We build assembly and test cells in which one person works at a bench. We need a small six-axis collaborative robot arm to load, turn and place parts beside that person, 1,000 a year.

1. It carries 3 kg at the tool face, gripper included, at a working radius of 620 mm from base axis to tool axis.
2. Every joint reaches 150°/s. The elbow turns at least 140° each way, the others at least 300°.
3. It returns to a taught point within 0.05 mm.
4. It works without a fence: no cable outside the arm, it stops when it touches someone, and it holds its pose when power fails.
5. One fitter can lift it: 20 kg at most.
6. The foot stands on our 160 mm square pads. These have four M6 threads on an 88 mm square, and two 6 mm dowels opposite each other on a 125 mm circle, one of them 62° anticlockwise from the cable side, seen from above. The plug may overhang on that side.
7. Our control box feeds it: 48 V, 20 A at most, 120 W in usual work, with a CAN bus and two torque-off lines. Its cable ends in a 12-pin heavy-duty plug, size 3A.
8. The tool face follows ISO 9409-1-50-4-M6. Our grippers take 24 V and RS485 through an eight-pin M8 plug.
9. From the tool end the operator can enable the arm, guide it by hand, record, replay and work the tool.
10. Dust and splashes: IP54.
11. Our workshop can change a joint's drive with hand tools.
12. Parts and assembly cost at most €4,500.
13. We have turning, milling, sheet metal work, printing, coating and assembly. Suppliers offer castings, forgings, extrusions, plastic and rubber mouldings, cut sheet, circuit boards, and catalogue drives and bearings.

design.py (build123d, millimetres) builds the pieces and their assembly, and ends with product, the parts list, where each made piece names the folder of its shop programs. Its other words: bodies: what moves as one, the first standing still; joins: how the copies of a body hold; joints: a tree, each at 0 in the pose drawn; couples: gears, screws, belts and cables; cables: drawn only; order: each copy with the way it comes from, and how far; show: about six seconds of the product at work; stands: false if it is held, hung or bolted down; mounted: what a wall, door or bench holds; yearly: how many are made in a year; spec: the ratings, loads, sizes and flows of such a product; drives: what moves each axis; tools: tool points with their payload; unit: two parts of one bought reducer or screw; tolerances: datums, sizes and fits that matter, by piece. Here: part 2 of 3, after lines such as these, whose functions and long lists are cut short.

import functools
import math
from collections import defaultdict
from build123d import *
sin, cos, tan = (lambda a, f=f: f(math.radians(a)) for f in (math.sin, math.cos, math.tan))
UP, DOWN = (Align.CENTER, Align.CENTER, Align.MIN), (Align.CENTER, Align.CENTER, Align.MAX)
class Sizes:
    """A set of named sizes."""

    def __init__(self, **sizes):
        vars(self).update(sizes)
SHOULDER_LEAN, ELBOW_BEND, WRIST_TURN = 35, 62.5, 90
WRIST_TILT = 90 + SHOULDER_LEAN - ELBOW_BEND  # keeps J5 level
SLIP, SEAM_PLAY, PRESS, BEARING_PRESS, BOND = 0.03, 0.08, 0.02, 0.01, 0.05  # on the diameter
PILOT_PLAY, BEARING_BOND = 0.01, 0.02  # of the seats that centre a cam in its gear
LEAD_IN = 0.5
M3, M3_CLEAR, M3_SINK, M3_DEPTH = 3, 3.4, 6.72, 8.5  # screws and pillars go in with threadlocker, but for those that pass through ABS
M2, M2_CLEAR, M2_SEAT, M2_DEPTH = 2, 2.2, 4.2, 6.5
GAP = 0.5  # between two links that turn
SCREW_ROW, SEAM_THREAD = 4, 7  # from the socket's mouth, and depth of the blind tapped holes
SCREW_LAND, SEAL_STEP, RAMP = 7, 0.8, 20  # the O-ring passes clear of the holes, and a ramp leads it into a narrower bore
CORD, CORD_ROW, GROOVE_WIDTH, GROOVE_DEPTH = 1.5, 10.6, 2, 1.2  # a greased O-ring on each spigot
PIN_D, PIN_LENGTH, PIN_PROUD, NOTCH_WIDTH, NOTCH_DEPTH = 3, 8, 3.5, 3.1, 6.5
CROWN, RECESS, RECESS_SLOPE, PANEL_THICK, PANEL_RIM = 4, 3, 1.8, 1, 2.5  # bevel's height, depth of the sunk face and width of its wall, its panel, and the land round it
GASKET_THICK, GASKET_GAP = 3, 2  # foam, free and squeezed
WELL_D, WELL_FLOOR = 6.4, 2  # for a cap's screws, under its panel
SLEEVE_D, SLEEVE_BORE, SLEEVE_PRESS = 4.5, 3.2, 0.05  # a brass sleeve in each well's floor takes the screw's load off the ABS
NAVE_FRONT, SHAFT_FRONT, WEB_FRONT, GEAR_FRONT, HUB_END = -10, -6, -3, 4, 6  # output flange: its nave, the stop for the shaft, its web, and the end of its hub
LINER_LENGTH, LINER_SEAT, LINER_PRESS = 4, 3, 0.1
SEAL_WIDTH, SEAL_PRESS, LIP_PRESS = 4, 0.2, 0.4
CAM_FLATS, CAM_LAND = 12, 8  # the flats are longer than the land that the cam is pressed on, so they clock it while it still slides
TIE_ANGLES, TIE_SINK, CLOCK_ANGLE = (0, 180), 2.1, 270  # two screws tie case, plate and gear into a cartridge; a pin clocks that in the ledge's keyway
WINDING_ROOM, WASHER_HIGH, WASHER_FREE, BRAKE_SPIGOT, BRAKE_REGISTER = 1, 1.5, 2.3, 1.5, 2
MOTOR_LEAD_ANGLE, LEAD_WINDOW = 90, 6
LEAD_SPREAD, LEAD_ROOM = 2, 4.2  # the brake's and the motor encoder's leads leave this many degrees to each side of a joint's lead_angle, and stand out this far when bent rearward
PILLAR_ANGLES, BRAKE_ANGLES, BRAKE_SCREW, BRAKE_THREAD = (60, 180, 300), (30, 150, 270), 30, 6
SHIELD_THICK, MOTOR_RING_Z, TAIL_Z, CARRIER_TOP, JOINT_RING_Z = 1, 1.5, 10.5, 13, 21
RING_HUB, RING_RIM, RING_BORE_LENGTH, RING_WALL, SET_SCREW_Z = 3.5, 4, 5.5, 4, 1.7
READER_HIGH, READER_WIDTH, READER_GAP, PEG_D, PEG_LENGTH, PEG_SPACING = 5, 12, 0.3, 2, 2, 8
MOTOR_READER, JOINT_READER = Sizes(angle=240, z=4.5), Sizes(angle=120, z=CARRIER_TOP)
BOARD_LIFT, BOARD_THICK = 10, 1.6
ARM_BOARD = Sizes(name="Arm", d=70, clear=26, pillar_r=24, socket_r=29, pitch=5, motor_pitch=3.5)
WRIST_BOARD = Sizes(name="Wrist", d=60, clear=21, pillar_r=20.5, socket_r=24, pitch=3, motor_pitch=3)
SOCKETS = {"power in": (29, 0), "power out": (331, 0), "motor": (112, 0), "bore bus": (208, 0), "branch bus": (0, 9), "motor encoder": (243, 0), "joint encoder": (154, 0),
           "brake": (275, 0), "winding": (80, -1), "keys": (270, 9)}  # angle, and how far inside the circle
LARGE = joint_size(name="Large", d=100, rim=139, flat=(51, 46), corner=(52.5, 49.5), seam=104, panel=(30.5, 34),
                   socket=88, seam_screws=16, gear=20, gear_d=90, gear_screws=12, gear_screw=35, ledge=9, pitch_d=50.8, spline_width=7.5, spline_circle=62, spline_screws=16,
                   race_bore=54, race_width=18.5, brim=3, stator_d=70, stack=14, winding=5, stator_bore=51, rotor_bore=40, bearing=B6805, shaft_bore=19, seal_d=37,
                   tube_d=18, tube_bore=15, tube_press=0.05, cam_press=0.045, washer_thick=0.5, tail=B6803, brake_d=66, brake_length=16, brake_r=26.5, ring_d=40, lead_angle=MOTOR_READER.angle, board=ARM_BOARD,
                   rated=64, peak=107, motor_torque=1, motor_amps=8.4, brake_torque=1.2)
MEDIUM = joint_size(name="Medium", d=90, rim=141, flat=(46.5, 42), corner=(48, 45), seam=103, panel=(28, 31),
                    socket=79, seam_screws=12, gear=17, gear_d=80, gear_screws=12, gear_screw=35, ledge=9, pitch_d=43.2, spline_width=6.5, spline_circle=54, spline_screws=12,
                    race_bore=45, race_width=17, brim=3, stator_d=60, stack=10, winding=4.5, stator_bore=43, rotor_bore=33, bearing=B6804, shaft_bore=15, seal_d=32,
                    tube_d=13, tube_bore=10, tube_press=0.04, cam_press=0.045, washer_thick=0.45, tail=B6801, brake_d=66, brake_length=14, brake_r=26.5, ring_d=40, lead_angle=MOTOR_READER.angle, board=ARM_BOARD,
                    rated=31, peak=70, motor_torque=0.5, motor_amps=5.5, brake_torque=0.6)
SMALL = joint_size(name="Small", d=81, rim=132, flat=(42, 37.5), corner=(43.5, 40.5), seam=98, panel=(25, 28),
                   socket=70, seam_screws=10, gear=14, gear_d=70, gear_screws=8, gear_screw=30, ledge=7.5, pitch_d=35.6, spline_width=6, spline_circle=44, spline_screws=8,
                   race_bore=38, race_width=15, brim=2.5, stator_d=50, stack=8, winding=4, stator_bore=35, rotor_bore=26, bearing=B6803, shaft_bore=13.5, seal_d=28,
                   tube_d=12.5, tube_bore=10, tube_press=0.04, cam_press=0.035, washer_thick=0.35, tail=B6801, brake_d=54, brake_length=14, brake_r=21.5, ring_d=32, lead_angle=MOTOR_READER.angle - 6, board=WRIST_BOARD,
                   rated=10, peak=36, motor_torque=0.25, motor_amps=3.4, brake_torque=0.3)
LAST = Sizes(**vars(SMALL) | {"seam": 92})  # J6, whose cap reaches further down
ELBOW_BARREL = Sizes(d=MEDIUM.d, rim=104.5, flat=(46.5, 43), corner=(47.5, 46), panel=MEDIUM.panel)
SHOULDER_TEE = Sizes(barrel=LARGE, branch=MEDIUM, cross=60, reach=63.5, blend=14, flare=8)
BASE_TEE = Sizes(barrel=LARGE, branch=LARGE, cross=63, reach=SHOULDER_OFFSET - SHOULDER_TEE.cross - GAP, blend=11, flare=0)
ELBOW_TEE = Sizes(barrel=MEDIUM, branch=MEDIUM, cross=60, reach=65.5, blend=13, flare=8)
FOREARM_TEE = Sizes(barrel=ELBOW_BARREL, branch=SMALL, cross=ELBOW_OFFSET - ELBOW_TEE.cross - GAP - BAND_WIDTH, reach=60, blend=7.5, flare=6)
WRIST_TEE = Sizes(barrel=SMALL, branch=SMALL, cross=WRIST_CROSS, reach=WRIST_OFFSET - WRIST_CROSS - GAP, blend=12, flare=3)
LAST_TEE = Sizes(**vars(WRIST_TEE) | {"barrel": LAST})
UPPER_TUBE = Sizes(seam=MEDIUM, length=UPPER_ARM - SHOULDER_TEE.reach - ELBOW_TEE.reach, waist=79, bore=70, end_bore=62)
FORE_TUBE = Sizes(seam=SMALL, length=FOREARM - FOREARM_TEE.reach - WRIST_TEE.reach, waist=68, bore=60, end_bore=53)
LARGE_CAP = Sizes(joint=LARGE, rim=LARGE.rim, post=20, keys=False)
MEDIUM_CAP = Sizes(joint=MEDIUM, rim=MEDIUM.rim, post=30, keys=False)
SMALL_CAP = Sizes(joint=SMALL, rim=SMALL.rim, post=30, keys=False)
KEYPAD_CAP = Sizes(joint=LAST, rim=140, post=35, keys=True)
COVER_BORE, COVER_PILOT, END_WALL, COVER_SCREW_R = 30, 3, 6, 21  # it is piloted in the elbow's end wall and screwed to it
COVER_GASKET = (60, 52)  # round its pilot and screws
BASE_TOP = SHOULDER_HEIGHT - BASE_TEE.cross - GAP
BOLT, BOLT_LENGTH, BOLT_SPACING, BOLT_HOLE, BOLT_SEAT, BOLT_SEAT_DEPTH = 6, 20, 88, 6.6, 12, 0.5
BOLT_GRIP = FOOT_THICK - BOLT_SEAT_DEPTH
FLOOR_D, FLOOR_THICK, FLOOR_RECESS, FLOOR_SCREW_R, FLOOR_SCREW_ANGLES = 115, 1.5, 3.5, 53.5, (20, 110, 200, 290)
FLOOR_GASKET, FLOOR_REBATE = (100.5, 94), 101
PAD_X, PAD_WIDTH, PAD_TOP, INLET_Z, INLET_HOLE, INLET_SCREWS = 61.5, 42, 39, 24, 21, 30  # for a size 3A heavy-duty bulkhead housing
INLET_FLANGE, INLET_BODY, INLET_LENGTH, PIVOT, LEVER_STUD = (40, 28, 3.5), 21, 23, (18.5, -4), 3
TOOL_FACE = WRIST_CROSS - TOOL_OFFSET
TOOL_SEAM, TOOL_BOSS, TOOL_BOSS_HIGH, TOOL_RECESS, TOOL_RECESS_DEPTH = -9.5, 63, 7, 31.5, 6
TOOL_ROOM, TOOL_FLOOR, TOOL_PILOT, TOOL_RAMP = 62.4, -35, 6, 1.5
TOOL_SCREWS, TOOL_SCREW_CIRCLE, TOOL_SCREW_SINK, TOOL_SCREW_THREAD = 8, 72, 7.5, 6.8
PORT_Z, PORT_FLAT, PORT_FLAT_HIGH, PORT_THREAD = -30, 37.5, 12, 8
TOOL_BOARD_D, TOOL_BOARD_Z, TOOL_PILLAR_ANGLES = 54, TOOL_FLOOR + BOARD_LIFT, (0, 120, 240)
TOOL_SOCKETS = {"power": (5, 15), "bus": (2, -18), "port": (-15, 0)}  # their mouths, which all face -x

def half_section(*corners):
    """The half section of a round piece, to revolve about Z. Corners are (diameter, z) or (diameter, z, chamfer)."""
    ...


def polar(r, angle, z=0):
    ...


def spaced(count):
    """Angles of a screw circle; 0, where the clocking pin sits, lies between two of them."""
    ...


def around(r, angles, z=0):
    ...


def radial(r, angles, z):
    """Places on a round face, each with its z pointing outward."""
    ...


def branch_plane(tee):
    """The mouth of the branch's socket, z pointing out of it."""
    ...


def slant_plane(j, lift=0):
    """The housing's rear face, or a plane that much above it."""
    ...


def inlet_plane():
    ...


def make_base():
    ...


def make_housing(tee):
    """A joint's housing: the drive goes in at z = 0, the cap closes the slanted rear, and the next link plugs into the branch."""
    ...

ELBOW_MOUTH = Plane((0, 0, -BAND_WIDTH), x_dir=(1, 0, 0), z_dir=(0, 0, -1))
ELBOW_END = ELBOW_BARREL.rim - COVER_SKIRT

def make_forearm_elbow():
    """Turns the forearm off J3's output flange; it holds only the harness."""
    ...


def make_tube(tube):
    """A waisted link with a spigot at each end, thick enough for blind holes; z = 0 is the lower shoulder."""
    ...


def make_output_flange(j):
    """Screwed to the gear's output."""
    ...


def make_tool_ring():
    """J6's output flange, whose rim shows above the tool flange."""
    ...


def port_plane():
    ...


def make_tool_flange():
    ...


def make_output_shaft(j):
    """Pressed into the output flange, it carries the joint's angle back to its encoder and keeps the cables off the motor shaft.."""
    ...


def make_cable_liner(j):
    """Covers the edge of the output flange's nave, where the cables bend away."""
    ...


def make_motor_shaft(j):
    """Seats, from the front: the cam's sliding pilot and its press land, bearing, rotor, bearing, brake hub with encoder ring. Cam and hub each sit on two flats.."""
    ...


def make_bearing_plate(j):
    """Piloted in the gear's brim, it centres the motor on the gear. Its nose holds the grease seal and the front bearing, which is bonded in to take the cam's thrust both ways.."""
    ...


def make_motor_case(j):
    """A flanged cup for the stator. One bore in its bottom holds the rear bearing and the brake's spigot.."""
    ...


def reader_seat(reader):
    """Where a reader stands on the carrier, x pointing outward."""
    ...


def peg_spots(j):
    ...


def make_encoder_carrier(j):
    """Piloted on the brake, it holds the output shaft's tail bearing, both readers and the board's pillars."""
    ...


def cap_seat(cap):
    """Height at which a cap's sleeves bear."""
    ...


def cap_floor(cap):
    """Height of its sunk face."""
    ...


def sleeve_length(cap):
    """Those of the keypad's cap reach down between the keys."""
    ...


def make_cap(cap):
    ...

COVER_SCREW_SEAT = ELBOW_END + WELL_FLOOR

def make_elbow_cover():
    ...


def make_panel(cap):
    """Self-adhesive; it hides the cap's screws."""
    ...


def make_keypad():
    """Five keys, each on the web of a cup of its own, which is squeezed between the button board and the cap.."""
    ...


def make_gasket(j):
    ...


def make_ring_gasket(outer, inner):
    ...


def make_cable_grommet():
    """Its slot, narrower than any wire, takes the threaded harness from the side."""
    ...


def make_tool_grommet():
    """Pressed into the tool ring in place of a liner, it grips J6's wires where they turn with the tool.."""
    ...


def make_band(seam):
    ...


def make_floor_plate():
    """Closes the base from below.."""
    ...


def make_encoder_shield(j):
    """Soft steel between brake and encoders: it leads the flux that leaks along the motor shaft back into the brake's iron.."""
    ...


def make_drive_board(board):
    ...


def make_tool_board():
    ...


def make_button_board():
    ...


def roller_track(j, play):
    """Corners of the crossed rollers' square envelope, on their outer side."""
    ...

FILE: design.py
def make_output_bearing_outer(j):
    bore = j.gear_d - 16 + 0.2
    with BuildPart() as ring:
        revolve(half_section((bore, j.z_race), *roller_track(j, 0.2), (bore, j.z_brim), (j.gear_d - SLIP, j.z_brim, 0.3), (j.gear_d - SLIP, j.z_race, 0.3)), axis=Axis.Z)
        with Locations(around(j.bolt_circle / 2, spaced(j.gear_screws), j.z_race)):
            Cylinder(M3_CLEAR / 2, j.race_width, align=UP, mode=Mode.SUBTRACT)
        with Locations(around(j.bolt_circle / 2, TIE_ANGLES, j.z_brim)):
            Cylinder(M2 / 2, M2_DEPTH, align=DOWN, mode=Mode.SUBTRACT)
    return ring.part


def make_output_bearing_inner(j):
    d, end = j.gear_d - 16, j.z_brim - 1
    with BuildPart() as ring:
        revolve(half_section((d, j.z_race), *roller_track(j, 0), (d, end), (j.race_bore, end, 0.3), (j.race_bore, j.z_race, 0.3)), axis=Axis.Z)
        with Locations(around(j.spline_circle / 2, spaced(j.spline_screws), j.z_race)):
            Cylinder(M3 / 2, 8, align=UP, mode=Mode.SUBTRACT)
    return ring.part


def make_circular_spline(j):
    """Its fine teeth, two more than the flexspline's 200, are drawn as a smooth face"""
    with BuildPart() as ring:
        revolve(half_section((j.spline_bore, GEAR_FRONT), (j.spline_d - SLIP, GEAR_FRONT, 0.3), (j.spline_d - SLIP, j.z_race, 0.3), (j.spline_bore, j.z_race)), axis=Axis.Z)
        with Locations(around(j.spline_circle / 2, spaced(j.spline_screws), GEAR_FRONT)):
            Cylinder(M3_CLEAR / 2, j.spline_width, align=UP, mode=Mode.SUBTRACT)
    return ring.part


def make_flexspline(j):
    """Hat type: a thin toothed tube, a diaphragm and a brim that is clamped to the housing."""
    front, tube, bore, web = GEAR_FRONT + 0.5, j.pitch_d - 0.6, j.pitch_d - 1.6, j.z_brim + 0.2
    with BuildPart() as hat:
        revolve(half_section((bore, front), (j.pitch_d - 0.1, front), (j.pitch_d - 0.1, j.z_race), (tube, j.z_race + 1), (tube, web, 0.6), (j.brim_bore, web), (j.brim_bore, j.z_brim),
                             (j.gear_d - 0.2, j.z_brim), (j.gear_d - 0.2, j.z_plate), (j.brim_bore, j.z_plate), (j.brim_bore, web + 0.5), (bore, web + 0.5, 0.9)), axis=Axis.Z)
        for d, angles in ((M3_CLEAR, spaced(j.gear_screws)), (M2_CLEAR, TIE_ANGLES)):
            with Locations(around(j.bolt_circle / 2, angles, j.z_brim)):
                Cylinder(d / 2, j.brim, align=UP, mode=Mode.SUBTRACT)
    return hat.part


def make_wave_generator(j):
    """The cam in its thin ball bearing, on a hub with a seal's track at each end and two flats in its bore, each behind a lead-in ramp. Its oval of a few tenths is drawn round"""
    nose, front, d, ball = GEAR_FRONT - SEAL_WIDTH + 0.8, GEAR_FRONT + 1, j.pitch_d - 1.8, 0.07 * j.pitch_d
    balls, middle, flat, flat_end = d - 2 - ball, (front + j.z_race) / 2, j.hub_flats / 2, front + CAM_FLATS
    with BuildPart() as cam:
        revolve(half_section((j.hub_bore, nose), (j.cam_hub, nose, LEAD_IN), (j.cam_hub, front), (balls - 0.8 * ball, front), (balls - 0.8 * ball, middle), (balls + 0.8 * ball, middle),
                             (balls + 0.8 * ball, front), (d, front), (d, j.z_race), (j.cam_hub, j.z_race), (j.cam_hub, j.z_seal + 0.3, 0.4), (j.collar_d, j.z_seal + 0.3),
                             (j.collar_d, j.z_front_bearing), (j.hub_bore, j.z_front_bearing, 0.3)), axis=Axis.Z)
        with BuildSketch(Plane.YZ):
            Polygon((flat, front), (flat + LEAD_IN, front), (flat + LEAD_IN, flat_end), (flat, flat_end - LEAD_IN / tan(RAMP)), align=None)
            mirror(about=Plane.YZ)
        extrude(amount=4, both=True)
        with Locations(around(balls / 2, spaced(19), middle)):
            Sphere(ball / 2)
    return cam.part


def make_stator(j):
    with BuildPart() as stack:
        Cylinder(j.stator_d / 2, j.stack, align=UP)
        Hole(j.stator_bore / 2)
        with PolarLocations(j.stator_bore / 2, 18):  # slot mouths
            Box(2.4, 1.2, j.stack, align=UP, mode=Mode.SUBTRACT)
    return stack.part


def make_windings(j):
    outer, inner = j.stator_d - 4, j.stator_bore + 2.6
    with BuildPart() as windings:
        for face, tip in ((0, -j.winding), (j.stack, j.stack + j.winding)):
            revolve(half_section((inner, face), (outer, face), (outer, tip, 1.3), (inner, tip, 1.3)), axis=Axis.Z)
            with Locations((0, 0, tip)):
                with PolarLocations((outer + inner) / 4, 18):  # between the coils
                    Box(j.stator_d / 4, 0.9, 1.5 * j.winding, mode=Mode.SUBTRACT)
    return windings.part


def make_rotor(j):
    outer = j.stator_bore / 2 - 0.6
    with BuildPart() as rotor:
        with Locations((0, 0, j.stack / 2)):
            Cylinder(outer, j.stack + 4)
            Hole(j.rotor_bore / 2)
            with PolarLocations(outer, 20):  # between the magnets
                Box(outer - j.rotor_bore / 2, 0.5, j.stack + 4, mode=Mode.SUBTRACT)
    return rotor.part


def ball_track(bearing, play):
    """Corners of the raceway in a ball bearing's inner ring."""
    d, middle = bearing.ring_d + play, bearing.width / 2
    return [(d, middle - 1.2), (d - 1.4, middle - 0.5), (d - 1.4, middle + 0.5), (d, middle + 1.2)]


def make_bearing_inner(bearing):
    with BuildPart() as ring:
        revolve(half_section((bearing.bore, 0, 0.3), (bearing.ring_d, 0), *ball_track(bearing, 0), (bearing.ring_d, bearing.width), (bearing.bore, bearing.width, 0.3)), axis=Axis.Z)
    return ring.part


def make_bearing_outer(bearing):
    """With its balls and both seals."""
    bore, land, width = bearing.ring_d + 0.1, bearing.d - 4, bearing.width
    with BuildPart() as ring:
        revolve(half_section((bore, 0.3), (land, 0.3), (land, 0), (bearing.d, 0, 0.3), (bearing.d, width, 0.3), (land, width), (land, width - 0.3), (bore, width - 0.3),
                             *ball_track(bearing, 0.1)[::-1]), axis=Axis.Z)
    return ring.part


def make_wave_washer(j):
    """Drawn at its free height."""
    thick = j.washer_thick
    wave = (WASHER_FREE - thick) / 2
    edges = [Edge.make_spline([polar(d / 2, a, (WASHER_HIGH - thick) / 2 + wave * cos(3 * a)) for a in range(0, 360, 10)], periodic=True) for d in (j.bearing.d - 4.6, j.bearing.d - 0.4)]
    with BuildPart() as washer:
        extrude(Face.make_surface_from_curves(*edges), amount=thick, dir=(0, 0, 1))
    return washer.part


def make_lip_seal(shaft, bore):
    """Its lip leans toward +z."""
    with BuildPart() as seal:
        revolve(half_section((bore + SEAL_PRESS, 0, 0.3), (bore + SEAL_PRESS, SEAL_WIDTH, 0.3), (bore - 2, SEAL_WIDTH), (bore - 2, 1.2), (shaft + 2.6, 1.2), (shaft + 1.6, 3.4), (shaft - LIP_PRESS, 2.8),
                             (shaft + 1.4, 0)), axis=Axis.Z)
    return seal.part


def make_brake_body(j):
    """Friction plate, armature, springs and coil. Its spigot centres it in the motor case and presses the wave washer; its back has a register."""
    bore, room, spigot_d, step = j.shaft_d + 4, 2 * j.brake_r - 5, j.bearing.d - PRESS, j.brake_length - BRAKE_REGISTER
    with BuildPart() as body:
        revolve(half_section((bore, -BRAKE_SPIGOT), (spigot_d, -BRAKE_SPIGOT, 0.2), (spigot_d, 0), (j.brake_d, 0, 0.3), (j.brake_d, 6), (j.brake_d - 1, 6), (j.brake_d - 1, 6.3), (j.brake_d, 6.3),
                             (j.brake_d, step, 0.3), (j.register_d, step), (j.register_d, j.brake_length, 0.3), (bore, j.brake_length), (bore, 4.1), (room, 4.1), (room, 1.5), (bore, 1.5)), axis=Axis.Z)
        with Locations(around(j.brake_r, BRAKE_ANGLES)):
            Cylinder(M3_CLEAR / 2, j.brake_length, align=UP, mode=Mode.SUBTRACT)
    return body.part


def make_brake_disc(j):
    """Drawn released. Its hub lies between the shaft's shoulder and the encoder ring. The disc floats on the hub, and is drawn in one with it"""
    hub, disc, length = j.collar_d, 2 * j.brake_r - 6, j.brake_length + MOTOR_RING_Z
    with BuildPart() as rotor:
        revolve(half_section((0, 0), (hub, 0), (hub, 1.6), (disc, 1.6), (disc, 4), (hub, 4), (hub, length), (0, length)), axis=Axis.Z)
        with BuildSketch():
            Circle(j.hub_bore / 2)
            Rectangle(hub, j.hub_flats, mode=Mode.INTERSECT)
        extrude(amount=length, mode=Mode.SUBTRACT)
    return rotor.part


def set_screw_spot(r):
    """On an encoder ring's hub, this far from the axis."""
    return radial(r, [90], SET_SCREW_Z)[0]


def make_encoder_ring(j, bore):
    """A magnetic rim on a hub with a set screw; z = 0 is the hub's face."""
    hub, web, top = bore + 2 * RING_WALL, RING_BORE_LENGTH - 0.5, RING_HUB + RING_RIM
    with BuildPart() as ring:
        revolve(half_section((bore, 0), (hub, 0), (hub, RING_HUB), (j.ring_d, RING_HUB), (j.ring_d, top), (j.ring_d - 4, top), (j.ring_d - 4, web), (bore + 2.5, web), (bore + 2.5, RING_BORE_LENGTH),
                             (bore, RING_BORE_LENGTH, 0.3)), axis=Axis.Z)
        with Locations(set_screw_spot(hub / 2)):
            Cylinder(M2 / 2, RING_WALL + 1, align=DOWN, mode=Mode.SUBTRACT)
    return ring.part


def make_encoder_reader(j):
    """Two pegs set its gap to the ring, and one screw holds it down."""
    with BuildPart() as reader:
        with BuildSketch():
            Rectangle(j.brake_d, READER_WIDTH, align=(Align.MIN, Align.CENTER))
            Circle(j.brake_d / 2, mode=Mode.INTERSECT)
            Circle(j.ring_d / 2 + READER_GAP, mode=Mode.SUBTRACT)
        extrude(amount=READER_HIGH)
        with Locations((j.reader_r, 0, READER_HIGH)):
            CounterBoreHole(M2_CLEAR / 2, M2_SEAT / 2, M2)
        with Locations(peg_spots(j)):
            Cylinder((PEG_D - SLIP) / 2, PEG_LENGTH, align=DOWN)
    return reader.part


def make_sleeve(length):
    with BuildPart() as sleeve:
        Cylinder(SLEEVE_D / 2, length, align=UP)
        Hole(SLEEVE_BORE / 2)
    return sleeve.part


def make_pillar(length):
    with BuildPart() as pillar:
        with BuildSketch():
            RegularPolygon(5.5 / 2, 6, major_radius=False)
        extrude(amount=length)
        Cylinder(M3 / 2, 6, align=DOWN)
        with Locations((0, 0, length)):
            Cylinder(M3 / 2, 7, align=DOWN, mode=Mode.SUBTRACT)
    return pillar.part


def make_screw(kind, d, length):
    head, key = {2: (3.8, 1.5), 3: (5.5, 2.5), 6: (10, 5)}[d]
    shank = [(0, -length), (d, -length, 0.12 * d)]
    corners, top, key = {"ISO4762": ([(d, 0), (head, 0), (head, d, 0.1 * d), (0, d)], d, key),
                         "ISO7380": ([(d, 0), (5.7, 0), (5.7, 0.25), (5.2, 0.66), (4, 1.3), (2.4, 1.65), (0, 1.65)], 1.65, 2),
                         "ISO10642": ([(d, (d - M3_SINK) / 2), (M3_SINK, 0), (0, 0)], 0, 2)}[kind]
    with BuildPart() as screw:
        revolve(half_section(*shank, *corners), axis=Axis.Z)
        with BuildSketch(Plane.XY.offset(top)):
            RegularPolygon(key / 2, 6, major_radius=False)
        extrude(amount=-0.55 * key, mode=Mode.SUBTRACT)
    return screw.part


def make_set_screw():
    with BuildPart() as screw:
        revolve(half_section((0, -RING_WALL), (M2, -RING_WALL, 0.24), (M2, 0), (0, 0)), axis=Axis.Z)
        with BuildSketch():
            RegularPolygon(0.9 / 2, 6, major_radius=False)
        extrude(amount=-1.5, mode=Mode.SUBTRACT)
    return screw.part


def make_mounting_bolt():
    with BuildPart() as bolt:
        add(make_screw("ISO4762", BOLT, BOLT_LENGTH))
        split(bisect_by=Plane.XY.offset(-BOLT_GRIP), keep=Keep.TOP)
    return bolt.part


def make_pin():
    with BuildPart() as pin:
        Cylinder(PIN_D / 2, PIN_LENGTH, align=UP)
        chamfer(pin.edges().filter_by(GeomType.CIRCLE), 0.3)
    return pin.part


def make_o_ring(bore):
    with BuildPart() as ring:
        Torus(bore / 2 - GROOVE_DEPTH + CORD / 2, CORD / 2)
    return ring.part


def make_inlet():
    """Size 3A heavy-duty bulkhead housing with its insert and the studs for the lever; z = 0 is its gasket's face."""
    width, high, thick = INLET_FLANGE
    with BuildPart() as inlet:
        with BuildSketch():
            RectangleRounded(width, high, 4)
            with GridLocations(INLET_SCREWS, 0, 2, 1):
                Circle(M3_CLEAR / 2, mode=Mode.SUBTRACT)
        extrude(amount=thick)
        with BuildSketch():
            RectangleRounded(INLET_BODY, INLET_BODY, 3)
        extrude(amount=INLET_LENGTH)
        with BuildSketch(Plane.XY.offset(INLET_LENGTH)):
            RectangleRounded(INLET_BODY - 4, INLET_BODY - 4, 1.5)
        extrude(amount=-6, mode=Mode.SUBTRACT)
        with Locations((0, 0, INLET_LENGTH - 6)):
            with GridLocations(3.8, 4.6, 4, 3):  # contacts
                Cylinder(0.8, 5, align=UP)
        with Locations(Location((0, PIVOT[1], PIVOT[0]), (0, 90, 0))):
            Cylinder(LEVER_STUD / 2, INLET_BODY + 3)
    return inlet.part


def make_inlet_lever():
    """Two cheeks with their claws, and the thumb piece across them; drawn open, where its tight eyes keep it."""
    cheek = [(-3, -3), (-3, 3), (3, 3), (10, 2), (12.5, 5), (10.5, 9), (6, 13), (9, 15), (15, 10), (20, 3), (22.5, -4), (29, -5), (31, -8), (31, -15), (21, -15), (19, -9), (15, -3), (10, -2), (3, -3)]
    inside = INLET_BODY / 2 + 0.1
    with BuildPart() as lever:
        with BuildSketch(Plane.YZ):
            with Locations((PIVOT[1], PIVOT[0])):
                Polygon(*cheek[::-1], align=None)
                fillet(vertices(), 0.8)
                Circle((LEVER_STUD - PRESS) / 2, mode=Mode.SUBTRACT)
        extrude(amount=inside + 1.4, both=True)
        with Locations((0, PIVOT[1] + 20, PIVOT[0])):
            Box(2 * inside, 40, 50, align=(Align.CENTER, Align.MAX, Align.CENTER), mode=Mode.SUBTRACT)
    return lever.part


def make_tool_port():
    """M8 circular connector with eight pins; z = 0 is its hexagon's seat."""
    with BuildPart() as port:
        with BuildSketch():
            RegularPolygon(10 / 2, 6, major_radius=False)
        extrude(amount=2.5)
        revolve(half_section((0, -6), (PORT_THREAD, -6, 0.4), (PORT_THREAD, 2.5), (6.8, 2.5), (6.8, 4), (8, 4), (8, 11, 0.6), (5.6, 11), (5.6, 6), (0, 6)), axis=Axis.Z)
        with Locations((0, 0, 6)):
            with Locations((0, 0), *around(1.8, spaced(7))):
                Cylinder(0.3, 4, align=UP)
    return port.part


# ---- Where everything sits

FLIP = Rot(180, 0, 0)


def branch(tee):
    return Location(branch_plane(tee))


def lifted(z):
    return Pos(0, 0, z)


def spot(frame, *point):
    return list((frame * Pos(*point)).position)


def heading(frame, *direction):
    return list((frame * Pos(*direction)).position - frame.position)


def axis(name, size, tee, cap, housing, fixed, turning, frame, output):
    """One joint: its housing's body and frame, and its output flange's body and frame."""
    return Sizes(name=name, size=size, tee=tee, cap=cap, housing=housing, fixed=fixed, turning=turning, frame=frame, output=output, rotor=f"{name} rotor")


bench = Location()
frame_1 = lifted(BASE_TOP + GAP)
output_2 = frame_1 * branch(BASE_TEE) * lifted(GAP)
frame_2 = output_2 * Rot(0, 0, -SHOULDER_LEAN)
upper_tube = frame_2 * branch(SHOULDER_TEE)
frame_3 = upper_tube * lifted(UPPER_TUBE.length) * FLIP * branch(ELBOW_TEE).inverse()
output_3 = frame_3 * Rot(0, 0, 180 + ELBOW_BEND)
elbow_frame = output_3 * lifted(-GAP) * Location(ELBOW_MOUTH).inverse()
fore_tube = elbow_frame * branch(FOREARM_TEE)
frame_4 = fore_tube * lifted(FORE_TUBE.length) * FLIP * branch(WRIST_TEE).inverse()
output_4 = frame_4 * Rot(0, 0, -WRIST_TILT)
frame_5 = output_4 * lifted(-GAP) * branch(WRIST_TEE).inverse()
output_5 = frame_5 * Rot(0, 0, WRIST_TURN)
frame_6 = output_5 * lifted(-GAP) * branch(LAST_TEE).inverse()

AXES = J1, J2, J3, J4, J5, J6 = [
    axis("J1", LARGE, BASE_TEE, LARGE_CAP, "Base joint housing", "shoulder", "base", frame_1, frame_1),
    axis("J2", LARGE, SHOULDER_TEE, LARGE_CAP, "Shoulder joint housing", "upper arm", "shoulder", frame_2, output_2),
    axis("J3", MEDIUM, ELBOW_TEE, MEDIUM_CAP, "Elbow joint housing", "upper arm", "forearm", frame_3, output_3),
    axis("J4", SMALL, WRIST_TEE, SMALL_CAP, "Wrist joint housing", "forearm", "wrist 1", frame_4, output_4),
    axis("J5", SMALL, WRIST_TEE, SMALL_CAP, "Wrist joint housing", "wrist 1", "wrist 2", frame_5, output_5),
    axis("J6", LAST, LAST_TEE, KEYPAD_CAP, "Tool joint housing", "wrist 2", "tool", frame_6, frame_6),
]

places, bodies, joins, order, closing = defaultdict(list), defaultdict(list, base=[]), [], [], []


def place(name, body, *locations):
    """Adds copies of a piece to a body, and gives their names."""
    copies = [f"{name}-{len(places[name]) + k + 1}" for k in range(len(locations))]
    places[name] += locations
    bodies[body] += copies
    return copies


def join(first, second, how):
    joins.append([first[0], second[0], how])


def step(copies, frame, way, travel):
    """These copies come along the frame's z: from above (way 1) or below (-1)."""
    return {"put": copies, "from": heading(frame, 0, 0, way), "travel": travel}


def group(name, *steps):
    order.append({"group": name, "steps": list(steps)})
    return [f"@{name}"]


def dress_spigot(seam, body, socket, owner):
    """Steps that fit a spigot's pin and O-ring; socket is the frame of the mouth that it will enter."""
    pin_place = socket * radial(seam.socket / 2 + PIN_PROUD - PIN_LENGTH, [0], -SCREW_ROW)[0]
    pin, ring = place("Pin 3x8", body, pin_place), place(f"{seam.name} O-ring", body, socket * lifted(-CORD_ROW))
    join(pin, owner, "press")
    return [step(pin, pin_place, 1, 10), step(ring, socket, -1, 10)]


def close_seam(seam, body, socket):
    """Steps that drive a seam's screws, crosswise; its band goes on last."""
    half = seam.seam_screws // 2
    angles = [a for pair in zip(spaced(seam.seam_screws)[:half], spaced(seam.seam_screws)[half:]) for a in pair]
    closing.append({"put": place(f"{seam.name} band", body, socket), "in_place": "opened"})
    return [step(place("Countersunk screw M3x10", body, socket * at), socket * at, 1, 12) for at in radial(seam.lip / 2, angles, -SCREW_ROW)]


def fit_carrier(a):
    """Builds the encoder carrier with its tail bearing and both readers."""
    j, at = a.size, a.frame * lifted(a.size.z_carrier)
    carrier = place(f"{j.name} encoder carrier", a.fixed, at)
    tail = [copy for ring, body in (("outer", a.fixed), ("inner", a.turning)) for copy in place(f"{j.name} tail bearing {ring} ring", body, at * lifted(TAIL_Z))]
    seats = {"motor": at * reader_seat(MOTOR_READER), "joint": at * reader_seat(JOINT_READER)}
    readers = [copy for kind, seat in seats.items() for copy in place(f"{j.name} {kind} encoder reader", a.fixed, seat)]
    screws = place("Screw M2x6", a.fixed, *(seat * Pos(j.reader_r, 0, READER_HIGH - M2) for seat in seats.values()))
    join(tail, carrier, "press")
    return group(f"{a.name} carrier", {"put": carrier}, *(step(copies, at, 1, 20) for copies in (tail, readers, screws)))


def fit_ring(name, body, at, seat_r):
    """An encoder ring, and the step that drives its set screw onto the shaft."""
    screw_place = at * set_screw_spot(seat_r + RING_WALL)
    return place(name, body, at), step(place("Set screw M2x4", body, screw_place), screw_place, 1, 20)


def fit_drive(a):
    """Builds the motor with its gear, brake and encoder carrier, as one cartridge. The cam slides on, the rotor is turned until the flats enter, and only then is it pressed home.
    The front bearing's glue sets with the cam in its gear."""
    j, at = a.size, a.frame

    def one(piece, body, z=0, frame=at):
        return place(f"{j.name} {piece}", body, frame * lifted(z))

    shaft, a.magnets = one("motor shaft", a.rotor), one("rotor", a.rotor, j.z_stack)
    front, rear = (one("bearing inner ring", a.rotor, z) + one("bearing outer ring", a.fixed, z) for z in (j.z_front_bearing, j.z_rear_bearing))
    case, plate, washer = one("motor case", a.fixed), one("bearing plate", a.fixed), one("wave washer", a.fixed, j.z_rear_bearing + j.bearing.width)
    pin = place("Pin 3x8", a.fixed, at * Pos(polar(j.clock_r, CLOCK_ANGLE, j.z_case)))
    a.stator = one("stator", a.fixed, j.z_stack) + one("windings", a.fixed, j.z_stack)
    seal = place(f"{j.name} motor seal", a.fixed, at * lifted(j.z_seal) * FLIP)
    a.cam, a.flexspline = one("wave generator", a.rotor), one("flexspline", a.fixed)
    a.spline = one("circular spline", a.turning, 0, a.output)
    gear = a.cam + a.flexspline + a.spline + one("output bearing outer ring", a.fixed) + one("output bearing inner ring", a.turning, 0, a.output)
    ties = place("Screw M2x12", a.fixed, *(at * p for p in around(j.bolt_circle / 2, TIE_ANGLES, j.z_ledge - TIE_SINK)))
    brake, shield = one("brake disc", a.rotor, j.z_brake) + one("brake body", a.fixed, j.z_brake), one("encoder shield", a.fixed, j.z_carrier)
    ring, set_screw = fit_ring(f"{j.name} motor encoder ring", a.rotor, at * lifted(j.z_carrier + MOTOR_RING_Z), (j.hub_flats - SLIP) / 2)
    screws = place(f"Screw M3x{BRAKE_SCREW}", a.fixed, *(at * p for p in around(j.brake_r, BRAKE_ANGLES, j.z_carrier + j.screw_seat)))
    for first, second in ((front, shaft), (rear, shaft), (a.cam, shaft), (seal, plate), (pin, case)):
        join(first, second, "press")
    for first, second in ((a.magnets, shaft), (a.stator, case), (front[1:], plate)):
        join(first, second, "glue")
    rotor = group(f"{a.name} rotor set", {"put": shaft}, step(a.magnets, at, -1, 70), step(front, at, -1, 40), step(rear, at, 1, 40))
    lid = group(f"{a.name} bearing plate", {"put": plate}, step(seal, at, -1, 10))
    return group(f"{a.name} drive", {"put": case}, step(pin, at, -1, 15), step(a.stator, at, -1, 45), step(rotor, at, -1, 75), step(lid, at, -1, 45), step(gear, at, -1, 40),
                 step(ties, at, 1, 50), *(step(copies, at, 1, 35) for copies in (washer, brake, shield, ring)), set_screw, step(fit_carrier(a), at, 1, 20), step(screws, at, 1, 35))

def fit_joint(a):
    """Builds a whole joint, open at the rear."""
    j, at, out = a.size, a.frame, a.output
    drive = fit_drive(a)
    a.shell = place(a.housing, a.fixed, at)
    gear_screws = place(f"Screw M3x{j.gear_screw}", a.fixed, *(at * p * FLIP for p in around(j.bolt_circle / 2, spaced(j.gear_screws), j.z_race)))
    seal = place(f"{j.name} output seal", a.fixed, at * lifted(GAP))
    a.flange, shaft = place("Tool ring" if a is J6 else f"{j.name} output flange", a.turning, out), place(f"{j.name} output shaft", a.turning, out)
    grease_seal = place(f"{j.name} motor seal", a.turning, out * lifted(GEAR_FRONT - SEAL_WIDTH))
    if a is J6:  # its pin is pressed in while the ring still lies on the anvil by itself
        pin = place("Pin 3x8", a.turning, out * Pos(TOOL_SCREW_CIRCLE / 2, 0, TOOL_SEAM - PIN_PROUD))
        join(pin, a.flange, "press")
        dressing = [step(pin, out, -1, 15)]
    else:
        liner = place(f"{j.name} cable liner", a.turning, out * lifted(NAVE_FRONT + LINER_SEAT))
        join(liner, a.flange, "press")
        dressing = [step(liner, out, -1, 15), *dress_spigot(j, a.turning, out * lifted(-GAP), a.flange)]
    output = group(f"{a.name} output", {"put": a.flange}, step(grease_seal, out, 1, 15), step(shaft, out, 1, 15), *dressing)
    flange_screws = place("Screw M3x20", a.turning, *(out * p * FLIP for p in around(j.spline_circle / 2, spaced(j.spline_screws), WEB_FRONT)))
    ring, set_screw = fit_ring(f"{j.name} joint encoder ring", a.turning, at * lifted(j.z_carrier + JOINT_RING_Z) * Rot(0, 0, -90) * FLIP, (j.tube_seat - PILOT_PLAY) / 2)
    pillars, posts = (place(f"Pillar M3x{length}", a.fixed, *(at * p for p in around(j.board.pillar_r, PILLAR_ANGLES, z)))
                      for length, z in ((BOARD_LIFT, j.z_carrier + CARRIER_TOP), (a.cap.post, j.z_posts)))
    a.board = place(f"{j.board.name} drive board", a.fixed, at * lifted(j.z_board))
    for first, second in ((seal, a.shell), (grease_seal, a.flange), (shaft, a.flange)):
        join(first, second, "press")
    return group(a.name, {"put": a.shell}, step(drive, at, -1, 115), step(gear_screws, at, -1, 50), step(seal, at, -1, 10), step(output, at, -1, 125), step(flange_screws, at, -1, 35),
                 step(ring, at, 1, 50), set_screw, *(step(copies, at, 1, 70) for copies in (pillars, a.board, posts)))


def fit_sleeves(name, shell, body, at, spots, length):
    """Builds a moulding with the sleeves for its screws."""
    sleeves = place(f"Sleeve {length:g}", body, *(at * p for p in spots))
    for sleeve in sleeves:
        join([sleeve], shell, "press")
    return group(name, {"put": shell}, step(sleeves, at, 1, 20))


def fit_cap(a):
    """Clamps the harness in the drive board, and closes the joint."""
    j, at, cap = a.size, a.frame, a.cap
    grommet = place("Cable grommet", a.fixed, at * lifted(j.z_board))
    gasket = place("Keypad gasket" if cap.keys else f"{j.name} gasket", a.fixed, at * Location(slant_plane(j)))
    keys = [place("Button board", a.fixed, at * lifted(cap_seat(cap) - BOARD_THICK)), place("Keypad", a.fixed, at * lifted(cap_seat(cap)))] if cap.keys else []
    shell, spots = place("Keypad cap" if cap.keys else f"{j.name} cap", a.fixed, at), around(j.board.pillar_r, PILLAR_ANGLES, cap_seat(cap))
    sleeved = fit_sleeves(f"{a.name} cap", shell, a.fixed, at, spots, sleeve_length(cap))
    screws = place(f"Button screw M3x{16 if cap.keys else 8}", a.fixed, *(at * p * lifted(sleeve_length(cap)) for p in spots))
    panel = place("Keypad panel" if cap.keys else f"{j.name} cap panel", a.fixed, at * lifted(cap_floor(cap)))
    join(grommet, a.board, "snap")
    join(gasket, a.shell, "glue")
    join(panel, shell, "glue")
    return [step(copies, at, 1, 70) for copies in (grommet, gasket, *keys, sleeved, screws, panel)]


def fit_cover():
    at = elbow_frame
    cover, panel = place("Elbow cover", "forearm", at), place("Elbow cover panel", "forearm", at * lifted(ELBOW_BARREL.rim + CROWN - RECESS))
    screws = place("Button screw M3x8", "forearm", *(at * p for p in around(COVER_SCREW_R, PILLAR_ANGLES, COVER_SCREW_SEAT)))
    gasket = place("Elbow cover gasket", "forearm", at * lifted(ELBOW_END))
    join(panel, cover, "glue")
    join(gasket, ["Forearm elbow-1"], "glue")
    sleeved = fit_sleeves("elbow cover", cover, "forearm", at, around(COVER_SCREW_R, PILLAR_ANGLES, ELBOW_END), WELL_FLOOR)
    return [step(copies, at, 1, 20) for copies in (gasket, sleeved, screws, panel)]


def fit_tube(name, tube, body, at):
    link = place(name, body, at)
    ends = (at, at * lifted(tube.length) * FLIP)
    return group(name, {"put": link}, *(s for end in ends for s in dress_spigot(tube.seam, body, end, link))), ends


def fit_base():
    at = Location(inlet_plane())
    base, inlet = place("Base", "base", bench), place("Base inlet", "base", at) + place("Base inlet lever", "base", at)
    screws = place("Button screw M3x10", "base", *(at * Pos(side * INLET_SCREWS / 2, 0, INLET_FLANGE[2]) for side in (-1, 1)))
    return [{"put": base}, step(inlet, at, 1, 20), step(screws, at, 1, 40)]


def fit_floor():
    at = lifted(FLOOR_RECESS - FLOOR_THICK)
    plate, gasket = place("Floor plate", "base", at), place("Floor gasket", "base", lifted(FLOOR_RECESS + GASKET_GAP) * FLIP)
    screws = place("Button screw M3x8", "base", *(at * p * FLIP for p in around(FLOOR_SCREW_R, FLOOR_SCREW_ANGLES)))
    join(gasket, ["Base-1"], "glue")
    return [step(copies, bench, -1, 15) for copies in (gasket, plate, screws)]


def fit_tool():
    """The port's lead is plugged in with the board held above the flange; its loop then lies down under the board."""
    at, port_at = frame_6, frame_6 * Location(port_plane())
    flange, port = place("Tool flange", "tool", at), place("Tool port", "tool", port_at)
    pillars = place(f"Pillar M3x{BOARD_LIFT}", "tool", *(at * p for p in around(WRIST_BOARD.pillar_r, TOOL_PILLAR_ANGLES, TOOL_FLOOR)))
    board = place("Tool board", "tool", at * lifted(TOOL_BOARD_Z))
    board_screws = place("Button screw M3x8", "tool", *(at * p for p in around(WRIST_BOARD.pillar_r, TOOL_PILLAR_ANGLES, TOOL_BOARD_Z + BOARD_THICK)))
    screws = place("Screw M3x30", "tool", *(at * p * FLIP for p in around(TOOL_SCREW_CIRCLE / 2, spaced(TOOL_SCREWS), TOOL_FACE + TOOL_BOSS_HIGH + TOOL_SCREW_SINK)))
    ring = place("Tool O-ring", "tool", at * lifted(TOOL_SEAM - TOOL_PILOT / 2))
    grommet = place("Tool grommet", "tool", at * lifted(NAVE_FRONT + LINER_SEAT - LINER_LENGTH))
    join(grommet, J6.flange, "press")
    end = group("tool end", {"put": flange}, step(port, port_at, 1, 15), *(step(copies, at, 1, 35) for copies in (pillars, board, board_screws)))
    return [step(ring, at, -1, 10), step(grommet, at, -1, 15), step(end, at, -1, 20), step(screws, at, -1, 55)]


def fit_arm():
    """From the base out. Each length of the harness, with both its plugs on, is threaded as its links are joined; tool flange, grommets, caps, cover and floor follow once it is plugged in."""
    steps = fit_base()
    for a in (J1, J2):
        steps += [step(fit_joint(a), a.frame, 1, 20), *close_seam(a.size, a.turning, a.output * lifted(-GAP))]
    for name, tube, at, a in (("Upper arm tube", UPPER_TUBE, upper_tube, J3), ("Forearm tube", FORE_TUBE, fore_tube, J4)):
        link, (near, far) = fit_tube(name, tube, a.fixed, at)
        steps += [step(link, at, 1, 20), *close_seam(tube.seam, a.fixed, near), step(fit_joint(a), at, 1, 20), *close_seam(tube.seam, a.fixed, far)]
        if a is J3:
            elbow = place("Forearm elbow", "forearm", elbow_frame)
            steps += [step(elbow, a.frame, -1, 20), *close_seam(a.size, a.turning, a.output * lifted(-GAP))]
    for before, a in ((J4, J5), (J5, J6)):
        steps += [step(fit_joint(a), before.frame, -1, 20), *close_seam(before.size, before.turning, before.output * lifted(-GAP))]
    steps += [*fit_tool(), *(s for a in AXES for s in fit_cap(a)), *fit_cover(), *fit_floor()]
    bolts = place("Mounting bolt", "base", *(lifted(BOLT_GRIP) * p for p in GridLocations(BOLT_SPACING, BOLT_SPACING, 2, 2)))
    order.extend([*steps, *closing, *(step([bolt], bench, 1, 18) for bolt in bolts)])


fit_arm()


def placed(name, piece):
    return [at * piece for at in places[name]]


if __name__ == "__main__":
    assembly = Compound(children=[
        *placed("Base", make_base()),  # Base
        *placed("Floor plate", make_floor_plate()),  # Floor plate
        *placed("Floor gasket", make_ring_gasket(*FLOOR_GASKET)),  # Floor gasket
        *placed("Base inlet", make_inlet()),  # Base inlet
        *placed("Base inlet lever", make_inlet_lever()),  # Base inlet lever
        *placed("Mounting bolt", make_mounting_bolt()),  # Mounting bolt
        *placed("Base joint housing", make_housing(BASE_TEE)),  # Base joint housing
        *placed("Shoulder joint housing", make_housing(SHOULDER_TEE)),  # Shoulder joint housing
        *placed("Upper arm tube", make_tube(UPPER_TUBE)),  # Upper arm tube
        *placed("Elbow joint housing", make_housing(ELBOW_TEE)),  # Elbow joint housing
        *placed("Forearm elbow", make_forearm_elbow()),  # Forearm elbow
        *placed("Elbow cover", make_elbow_cover()),  # Elbow cover
        *placed("Elbow cover gasket", make_ring_gasket(*COVER_GASKET)),  # Elbow cover gasket
        *placed("Elbow cover panel", make_panel(MEDIUM_CAP)),  # Elbow cover panel
        *placed("Forearm tube", make_tube(FORE_TUBE)),  # Forearm tube
        *placed("Wrist joint housing", make_housing(WRIST_TEE)),  # Wrist joint housing
        *placed("Tool joint housing", make_housing(LAST_TEE)),  # Tool joint housing
        *placed("Keypad gasket", make_gasket(LAST)),  # Keypad gasket
        *placed("Keypad cap", make_cap(KEYPAD_CAP)),  # Keypad cap
        *placed("Keypad panel", make_panel(KEYPAD_CAP)),  # Keypad panel
        *placed("Keypad", make_keypad()),  # Keypad
        *placed("Tool ring", make_tool_ring()),  # Tool ring
        *placed("Tool O-ring", make_o_ring(TOOL_ROOM)),  # Tool O-ring
        *placed("Tool flange", make_tool_flange()),  # Tool flange
        *placed("Tool port", make_tool_port()),  # Tool port
        *placed("Arm drive board", make_drive_board(ARM_BOARD)),  # Arm drive board
        *placed("Wrist drive board", make_drive_board(WRIST_BOARD)),  # Wrist drive board
        *placed("Cable grommet", make_cable_grommet()),  # Cable grommet
        *placed("Tool grommet", make_tool_grommet()),  # Tool grommet
        *placed("Tool board", make_tool_board()),  # Tool board
        *placed("Button board", make_button_board()),  # Button board
        *placed("Large cap", make_cap(LARGE_CAP)),  # Large cap
        *placed("Large cap panel", make_panel(LARGE_CAP)),  # Large cap panel
        *placed("Large gasket", make_gasket(LARGE)),  # Large gasket
        *placed("Large band", make_band(LARGE)),  # Large band
        *placed("Large O-ring", make_o_ring(LARGE.seal_bore)),  # Large O-ring
        *placed("Large output flange", make_output_flange(LARGE)),  # Large output flange
        *placed("Large output shaft", make_output_shaft(LARGE)),  # Large output shaft
        *placed("Large cable liner", make_cable_liner(LARGE)),  # Large cable liner
        *placed("Large output seal", make_lip_seal(LARGE.hub_d, LARGE.mouth_d)),  # Large output seal
        *placed("Large output bearing outer ring", make_output_bearing_outer(LARGE)),  # Large output bearing outer ring
        *placed("Large output bearing inner ring", make_output_bearing_inner(LARGE)),  # Large output bearing inner ring
        *placed("Large circular spline", make_circular_spline(LARGE)),  # Large circular spline
        *placed("Large flexspline", make_flexspline(LARGE)),  # Large flexspline
        *placed("Large wave generator", make_wave_generator(LARGE)),  # Large wave generator
        *placed("Large bearing plate", make_bearing_plate(LARGE)),  # Large bearing plate
        *placed("Large motor seal", make_lip_seal(LARGE.cam_hub, LARGE.seal_d)),  # Large motor seal
        *placed("Large motor case", make_motor_case(LARGE)),  # Large motor case
        *placed("Large stator", make_stator(LARGE)),  # Large stator
        *placed("Large windings", make_windings(LARGE)),  # Large windings
        *placed("Large rotor", make_rotor(LARGE)),  # Large rotor
        *placed("Large motor shaft", make_motor_shaft(LARGE)),  # Large motor shaft
        *placed("Large bearing inner ring", make_bearing_inner(LARGE.bearing)),  # Large bearing inner ring
        *placed("Large bearing outer ring", make_bearing_outer(LARGE.bearing)),  # Large bearing outer ring
        *placed("Large wave washer", make_wave_washer(LARGE)),  # Large wave washer
        *placed("Large brake body", make_brake_body(LARGE)),  # Large brake body
        *placed("Large brake disc", make_brake_disc(LARGE)),  # Large brake disc
        *placed("Large encoder shield", make_encoder_shield(LARGE)),  # Large encoder shield
        *placed("Large encoder carrier", make_encoder_carrier(LARGE)),  # Large encoder carrier
        *placed("Large tail bearing inner ring", make_bearing_inner(LARGE.tail)),  # Large tail bearing inner ring
        *placed("Large tail bearing outer ring", make_bearing_outer(LARGE.tail)),  # Large tail bearing outer ring
        *placed("Large motor encoder ring", make_encoder_ring(LARGE, LARGE.hub_bore)),  # Large motor encoder ring
        *placed("Large motor encoder reader", make_encoder_reader(LARGE)),  # Large motor encoder reader
        *placed("Large joint encoder ring", make_encoder_ring(LARGE, LARGE.tube_seat)),  # Large joint encoder ring
        *placed("Large joint encoder reader", make_encoder_reader(LARGE)),  # Large joint encoder reader
        *placed("Medium cap", make_cap(MEDIUM_CAP)),  # Medium cap
        *placed("Medium cap panel", make_panel(MEDIUM_CAP)),  # Medium cap panel
        *placed("Medium gasket", make_gasket(MEDIUM)),  # Medium gasket
        *placed("Medium band", make_band(MEDIUM)),  # Medium band
        *placed("Medium O-ring", make_o_ring(MEDIUM.seal_bore)),  # Medium O-ring
        *placed("Medium output flange", make_output_flange(MEDIUM)),  # Medium output flange
        *placed("Medium output shaft", make_output_shaft(MEDIUM)),  # Medium output shaft
        *placed("Medium cable liner", make_cable_liner(MEDIUM)),  # Medium cable liner
        *placed("Medium output seal", make_lip_seal(MEDIUM.hub_d, MEDIUM.mouth_d)),  # Medium output seal
        *placed("Medium output bearing outer ring", make_output_bearing_outer(MEDIUM)),  # Medium output bearing outer ring
        *placed("Medium output bearing inner ring", make_output_bearing_inner(MEDIUM)),  # Medium output bearing inner ring
        *placed("Medium circular spline", make_circular_spline(MEDIUM)),  # Medium circular spline
        *placed("Medium flexspline", make_flexspline(MEDIUM)),  # Medium flexspline
        *placed("Medium wave generator", make_wave_generator(MEDIUM)),  # Medium wave generator
        *placed("Medium bearing plate", make_bearing_plate(MEDIUM)),  # Medium bearing plate
        *placed("Medium motor seal", make_lip_seal(MEDIUM.cam_hub, MEDIUM.seal_d)),  # Medium motor seal
        *placed("Medium motor case", make_motor_case(MEDIUM)),  # Medium motor case
        *placed("Medium stator", make_stator(MEDIUM)),  # Medium stator
        *placed("Medium windings", make_windings(MEDIUM)),  # Medium windings
        *placed("Medium rotor", make_rotor(MEDIUM)),  # Medium rotor
        *placed("Medium motor shaft", make_motor_shaft(MEDIUM)),  # Medium motor shaft
        *placed("Medium bearing inner ring", make_bearing_inner(MEDIUM.bearing)),  # Medium bearing inner ring
        *placed("Medium bearing outer ring", make_bearing_outer(MEDIUM.bearing)),  # Medium bearing outer ring
        *placed("Medium wave washer", make_wave_washer(MEDIUM)),  # Medium wave washer
        *placed("Medium brake body", make_brake_body(MEDIUM)),  # Medium brake body
        *placed("Medium brake disc", make_brake_disc(MEDIUM)),  # Medium brake disc
        *placed("Medium encoder shield", make_encoder_shield(MEDIUM)),  # Medium encoder shield
        *placed("Medium encoder carrier", make_encoder_carrier(MEDIUM)),  # Medium encoder carrier
        *placed("Medium tail bearing inner ring", make_bearing_inner(MEDIUM.tail)),  # Medium tail bearing inner ring
        *placed("Medium tail bearing outer ring", make_bearing_outer(MEDIUM.tail)),  # Medium tail bearing outer ring
        *placed("Medium motor encoder ring", make_encoder_ring(MEDIUM, MEDIUM.hub_bore)),  # Medium motor encoder ring
        *placed("Medium motor encoder reader", make_encoder_reader(MEDIUM)),  # Medium motor encoder reader
        *placed("Medium joint encoder ring", make_encoder_ring(MEDIUM, MEDIUM.tube_seat)),  # Medium joint encoder ring
        *placed("Medium joint encoder reader", make_encoder_reader(MEDIUM)),  # Medium joint encoder reader
        *placed("Small cap", make_cap(SMALL_CAP)),  # Small cap
        *placed("Small cap panel", make_panel(SMALL_CAP)),  # Small cap panel
        *placed("Small gasket", make_gasket(SMALL)),  # Small gasket
        *placed("Small band", make_band(SMALL)),  # Small band
        *placed("Small O-ring", make_o_ring(SMALL.seal_bore)),  # Small O-ring
        *placed("Small output flange", make_output_flange(SMALL)),  # Small output flange
        *placed("Small output shaft", make_output_shaft(SMALL)),  # Small output shaft
        *placed("Small cable liner", make_cable_liner(SMALL)),  # Small cable liner
        *placed("Small output seal", make_lip_seal(SMALL.hub_d, SMALL.mouth_d)),  # Small output seal
        *placed("Small output bearing outer ring", make_output_bearing_outer(SMALL)),  # Small output bearing outer ring
        *placed("Small output bearing inner ring", make_output_bearing_inner(SMALL)),  # Small output bearing inner ring
        *placed("Small circular spline", make_circular_spline(SMALL)),  # Small circular spline
        *placed("Small flexspline", make_flexspline(SMALL)),  # Small flexspline
        *placed("Small wave generator", make_wave_generator(SMALL)),  # Small wave generator
        *placed("Small bearing plate", make_bearing_plate(SMALL)),  # Small bearing plate
        *placed("Small motor seal", make_lip_seal(SMALL.cam_hub, SMALL.seal_d)),  # Small motor seal
        *placed("Small motor case", make_motor_case(SMALL)),  # Small motor case
        *placed("Small stator", make_stator(SMALL)),  # Small stator
        *placed("Small windings", make_windings(SMALL)),  # Small windings
        *placed("Small rotor", make_rotor(SMALL)),  # Small rotor
        *placed("Small motor shaft", make_motor_shaft(SMALL)),  # Small motor shaft
        *placed("Small bearing inner ring", make_bearing_inner(SMALL.bearing)),  # Small bearing inner ring
        *placed("Small bearing outer ring", make_bearing_outer(SMALL.bearing)),  # Small bearing outer ring
        *placed("Small wave washer", make_wave_washer(SMALL)),  # Small wave washer
        *placed("Small brake body", make_brake_body(SMALL)),  # Small brake body
        *placed("Small brake disc", make_brake_disc(SMALL)),  # Small brake disc
        *placed("Small encoder shield", make_encoder_shield(SMALL)),  # Small encoder shield
        *placed("Small encoder carrier", make_encoder_carrier(SMALL)),  # Small encoder carrier
        *placed("Small tail bearing inner ring", make_bearing_inner(SMALL.tail)),  # Small tail bearing inner ring
        *placed("Small tail bearing outer ring", make_bearing_outer(SMALL.tail)),  # Small tail bearing outer ring
        *placed("Small motor encoder ring", make_encoder_ring(SMALL, SMALL.hub_bore)),  # Small motor encoder ring
        *placed("Small motor encoder reader", make_encoder_reader(SMALL)),  # Small motor encoder reader
        *placed("Small joint encoder ring", make_encoder_ring(SMALL, SMALL.tube_seat)),  # Small joint encoder ring
        *placed("Small joint encoder reader", make_encoder_reader(SMALL)),  # Small joint encoder reader
        *placed("Pillar M3x10", make_pillar(10)),  # Pillar M3x10
        *placed("Pillar M3x20", make_pillar(20)),  # Pillar M3x20
        *placed("Pillar M3x30", make_pillar(30)),  # Pillar M3x30
        *placed("Pillar M3x35", make_pillar(35)),  # Pillar M3x35
        *placed("Sleeve 2", make_sleeve(WELL_FLOOR)),  # Sleeve 2
        *placed("Sleeve 8.5", make_sleeve(sleeve_length(KEYPAD_CAP))),  # Sleeve 8.5
        *placed("Screw M3x20", make_screw("ISO4762", 3, 20)),  # Screw M3x20
        *placed("Screw M3x30", make_screw("ISO4762", 3, 30)),  # Screw M3x30
        *placed("Screw M3x35", make_screw("ISO4762", 3, 35)),  # Screw M3x35
        *placed("Button screw M3x8", make_screw("ISO7380", 3, 8)),  # Button screw M3x8
        *placed("Button screw M3x10", make_screw("ISO7380", 3, 10)),  # Button screw M3x10
        *placed("Button screw M3x16", make_screw("ISO7380", 3, 16)),  # Button screw M3x16
        *placed("Screw M2x6", make_screw("ISO4762", 2, 6)),  # Screw M2x6
        *placed("Screw M2x12", make_screw("ISO4762", 2, 12)),  # Screw M2x12
        *placed("Set screw M2x4", make_set_screw()),  # Set screw M2x4
        *placed("Countersunk screw M3x10", make_screw("ISO10642", 3, 10)),  # Countersunk screw M3x10
        *placed("Pin 3x8", make_pin()),  # Pin 3x8
    ])


# ---- Harness

BUS_CABLE, PHASE_WIRE, THIN_WIRE, BEND = 2.4, 1.6, 1.2, 7.5
POWER_WIRES = (2.2, 2.2, 2.2, 1.8, 1.8, 1.8, 1.8)  # of the seven lengths, from the base out
LANES = (("power", 2.4, "red plastic", 0.5), ("power", 0, "black plastic", -0.5), ("bus", -2.4, "blue plastic", 0))  # socket, place in the bundle, colour, place in the socket
PLUG_HIGH = {"power": 17, "bus": 7.5, "motor": 17, "signal": 6.5}  # each lead ends at the back of its keyed plug, which has its room but isn't drawn
PLUG_LONG = {"power": 8, "bus": 3, "port": 3}  # of those that lie on the tool board
PORT_LOOP_R, PORT_LOOP_X, PORT_LOOP_Z = 6, (-20, -8), TOOL_FLOOR + 2  # the tool port's service loop: radius and centres of its two bends, and the height of its lower run
SLACK, SLACK_WAVES = 2.2, 4  # the harness snakes along each bore, and so has the length that a full turn asks
CROSSING = 2.4  # the pair's wires pass each other this far apart on their way to the tool board
UPWARD, DOWNWARD, OUTWARD = (0, 0, 1), (0, 0, -1), (1, 0, 0)


def path(body, frame, *stations):
    return [[body, spot(frame, *point), heading(frame, *direction)] for point, direction in stations]


def backward(stations):
    return [[body, point, [-v for v in direction]] for body, point, direction in stations[::-1]]


def arch(start, end, top, radius):
    """Stations that rise from start, cross at the height top and come down over end."""
    across = Vector(end.X - start.X, end.Y - start.Y).normalized()
    radius = min(radius, Vector(end.X - start.X, end.Y - start.Y).length / 2)
    crest = [Vector(start.X, start.Y, top) + across * radius, Vector(end.X, end.Y, top) - across * radius]
    rise = [(Vector(start.X, start.Y, top - radius), UPWARD)] if top - radius > start.Z + 1 else []
    return [(start, UPWARD), *rise, *((p, across) for p in crest[:1 + ((crest[1] - crest[0]).length > 1)]), (Vector(end.X, end.Y, top - radius), DOWNWARD)]


def socket_spot(board, socket):
    angle, inward = SOCKETS[socket]
    return polar(board.socket_r - inward, angle)


def socket_point(j, socket, kind, aside=0):
    return socket_spot(j.board, socket) + polar(aside, SOCKETS[socket][0] + 90, j.z_posts + PLUG_HIGH[kind])


def chain_socket(a, way, kind):
    """J1 and J2 are fed through their bores, the others through their branches."""
    return f"{way} bus" if kind == "bus" else "power in" if (way == "bore") == (a in (J1, J2)) else "power out"


def bore_run(a, kind, lane, aside):
    """From the board, through the grommet and down the output shaft, where it twists as the joint turns, to the output flange."""
    j = a.size
    stations = arch(socket_point(j, chain_socket(a, "bore", kind), kind, aside * j.board.pitch), Vector(0, lane), j.z_posts + PLUG_HIGH["power"] + BEND, BEND)
    waves = [((SLACK * (-1) ** k, lane, j.z_board * (1 - (k + 1) / (SLACK_WAVES + 1))), DOWNWARD) for k in range(SLACK_WAVES)]
    half, mouth = SLACK_WAVES // 2, NAVE_FRONT + LINER_SEAT - LINER_LENGTH
    return (path(a.fixed, a.frame, *stations, ((0, lane, j.z_board - 2), DOWNWARD), *waves[:half])
            + path(a.turning, a.output, *waves[half:], ((0, lane, WEB_FRONT), DOWNWARD), ((0, lane, mouth), DOWNWARD)))


def branch_run(a, kind, lane, aside):
    """From the board, over its edge and past the motor into the branch. Where the branch leads straight into a bore, the bundle makes half a twist on its way down."""
    j, x = a.size, a.size.board.d / 2 + 3
    stations = arch(socket_point(j, chain_socket(a, "branch", kind), kind, aside * j.board.pitch), Vector(x, lane), j.z_posts + PLUG_HIGH[kind] + BEND, BEND)
    lane_x = max(x, j.case_d / 2 + 3)
    turn = min(a.tee.reach + NAVE_FRONT - lane_x - 3, 14)
    if a in (J1, J5, J6):
        stations.append((((x + lane_x) / 2 + lane, 0, (stations[-1][0].Z + a.tee.cross + turn) / 2), DOWNWARD))
        lane = -lane
    return path(a.fixed, a.frame, *stations, ((lane_x, lane, a.tee.cross + turn), DOWNWARD), ((lane_x + turn, lane, a.tee.cross), OUTWARD))


def tool_run(kind, lane, aside):
    """From the tool's grommet, round a loop that lets the flange be lifted off, to the tool board."""
    (x, y), high, low = TOOL_SOCKETS[kind], NAVE_FRONT + LINER_SEAT - LINER_LENGTH - BEND, TOOL_BOARD_Z + BOARD_THICK + 3
    y += aside * WRIST_BOARD.pitch
    across = (0, math.copysign(1, y), 0)
    return path("tool", frame_6, ((-BEND, lane, high), (-1, 0, 0)), ((-BEND - abs(y - lane) / 2, (y + lane) / 2, (high + low) / 2 + aside * CROSSING), across), ((-BEND, y, low + 0.3), OUTWARD),
                ((x - PLUG_LONG[kind], y, low), OUTWARD))


def harness():
    """Seven lengths of 48 V pair and bus cable: inlet to J1, joint to joint, and J6 to the tool board."""
    for kind, lane, colour, aside in LANES:
        bore, side = ({a: run(a, kind, lane, aside) for a in AXES} for run in (bore_run, branch_run))
        inlet = path("base", bench, ((-PAD_X, lane, INLET_Z), OUTWARD), ((-25, lane, INLET_Z), OUTWARD), ((0, lane, INLET_Z + 25), UPWARD))
        elbow = path("forearm", elbow_frame, ((0, -lane, FOREARM_TEE.cross - 25), UPWARD), ((25, -lane, FOREARM_TEE.cross), OUTWARD))
        lengths = (inlet + backward(bore[J1]), side[J1] + backward(bore[J2]), side[J2] + backward(side[J3]), bore[J3] + elbow + backward(side[J4]),
                   bore[J4] + backward(side[J5]), bore[J5] + backward(side[J6]), bore[J6] + tool_run(kind, lane, aside))
        for through, d in zip(lengths, POWER_WIRES):
            yield {"d": d if kind == "power" else BUS_CABLE, "finish": colour, "through": through}


def joint_leads(a):
    """The motor's three phases and its thermistor's pair, the brake's pair and each encoder's flat cable, from their sockets over the board's edge."""
    j = a.size
    edge, window = max(j.board.d / 2 + 2, j.case_d / 2 + 2.5), j.case_d / 2 - 1.5

    def lead(d, colour, start, outside, end, inward):
        """It comes down at outside, and ends heading along the angle inward."""
        bend = min(6, (outside - Vector(end.X, end.Y)).length)
        stations = arch(start, outside, start.Z + 6, 6)
        return {"d": d, "finish": colour, "through": path(a.fixed, a.frame, *stations, (outside + Vector(0, 0, end.Z + bend), DOWNWARD), (end, polar(1, inward)))}

    def thin(colour, socket, angle, end, inward):
        return lead(THIN_WIRE, colour, socket_point(j, socket, "signal"), polar(edge, angle), end, inward)

    for k, colour in zip((-1, 0, 1), ("yellow plastic", "green plastic", "brown plastic")):
        angle = MOTOR_LEAD_ANGLE + k * math.degrees(3.4 / j.case_d)
        yield lead(PHASE_WIRE, colour, socket_point(j, "motor", "motor", k * j.board.motor_pitch), polar(edge + 2, angle), polar(window, angle, j.z_leads), angle + 180)
    yield thin("white plastic", "winding", MOTOR_LEAD_ANGLE, polar(window, MOTOR_LEAD_ANGLE, j.z_leads + 1.8), MOTOR_LEAD_ANGLE + 180)
    for colour, socket, aside, z in (("red plastic", "brake", LEAD_SPREAD, j.z_brake + 9), ("grey plastic", "motor encoder", -LEAD_SPREAD, j.z_carrier + MOTOR_READER.z + READER_HIGH / 2)):
        angle = MOTOR_READER.angle + aside
        yield thin(colour, socket, angle, polar(j.brake_d / 2, j.lead_angle + aside, z), angle + 180)
    side = (reader_seat(JOINT_READER) * Pos(j.reader_r, READER_WIDTH / 2, j.z_carrier + READER_HIGH / 2)).position
    yield thin("grey plastic", "joint encoder", SOCKETS["joint encoder"][0], side, JOINT_READER.angle - 90)
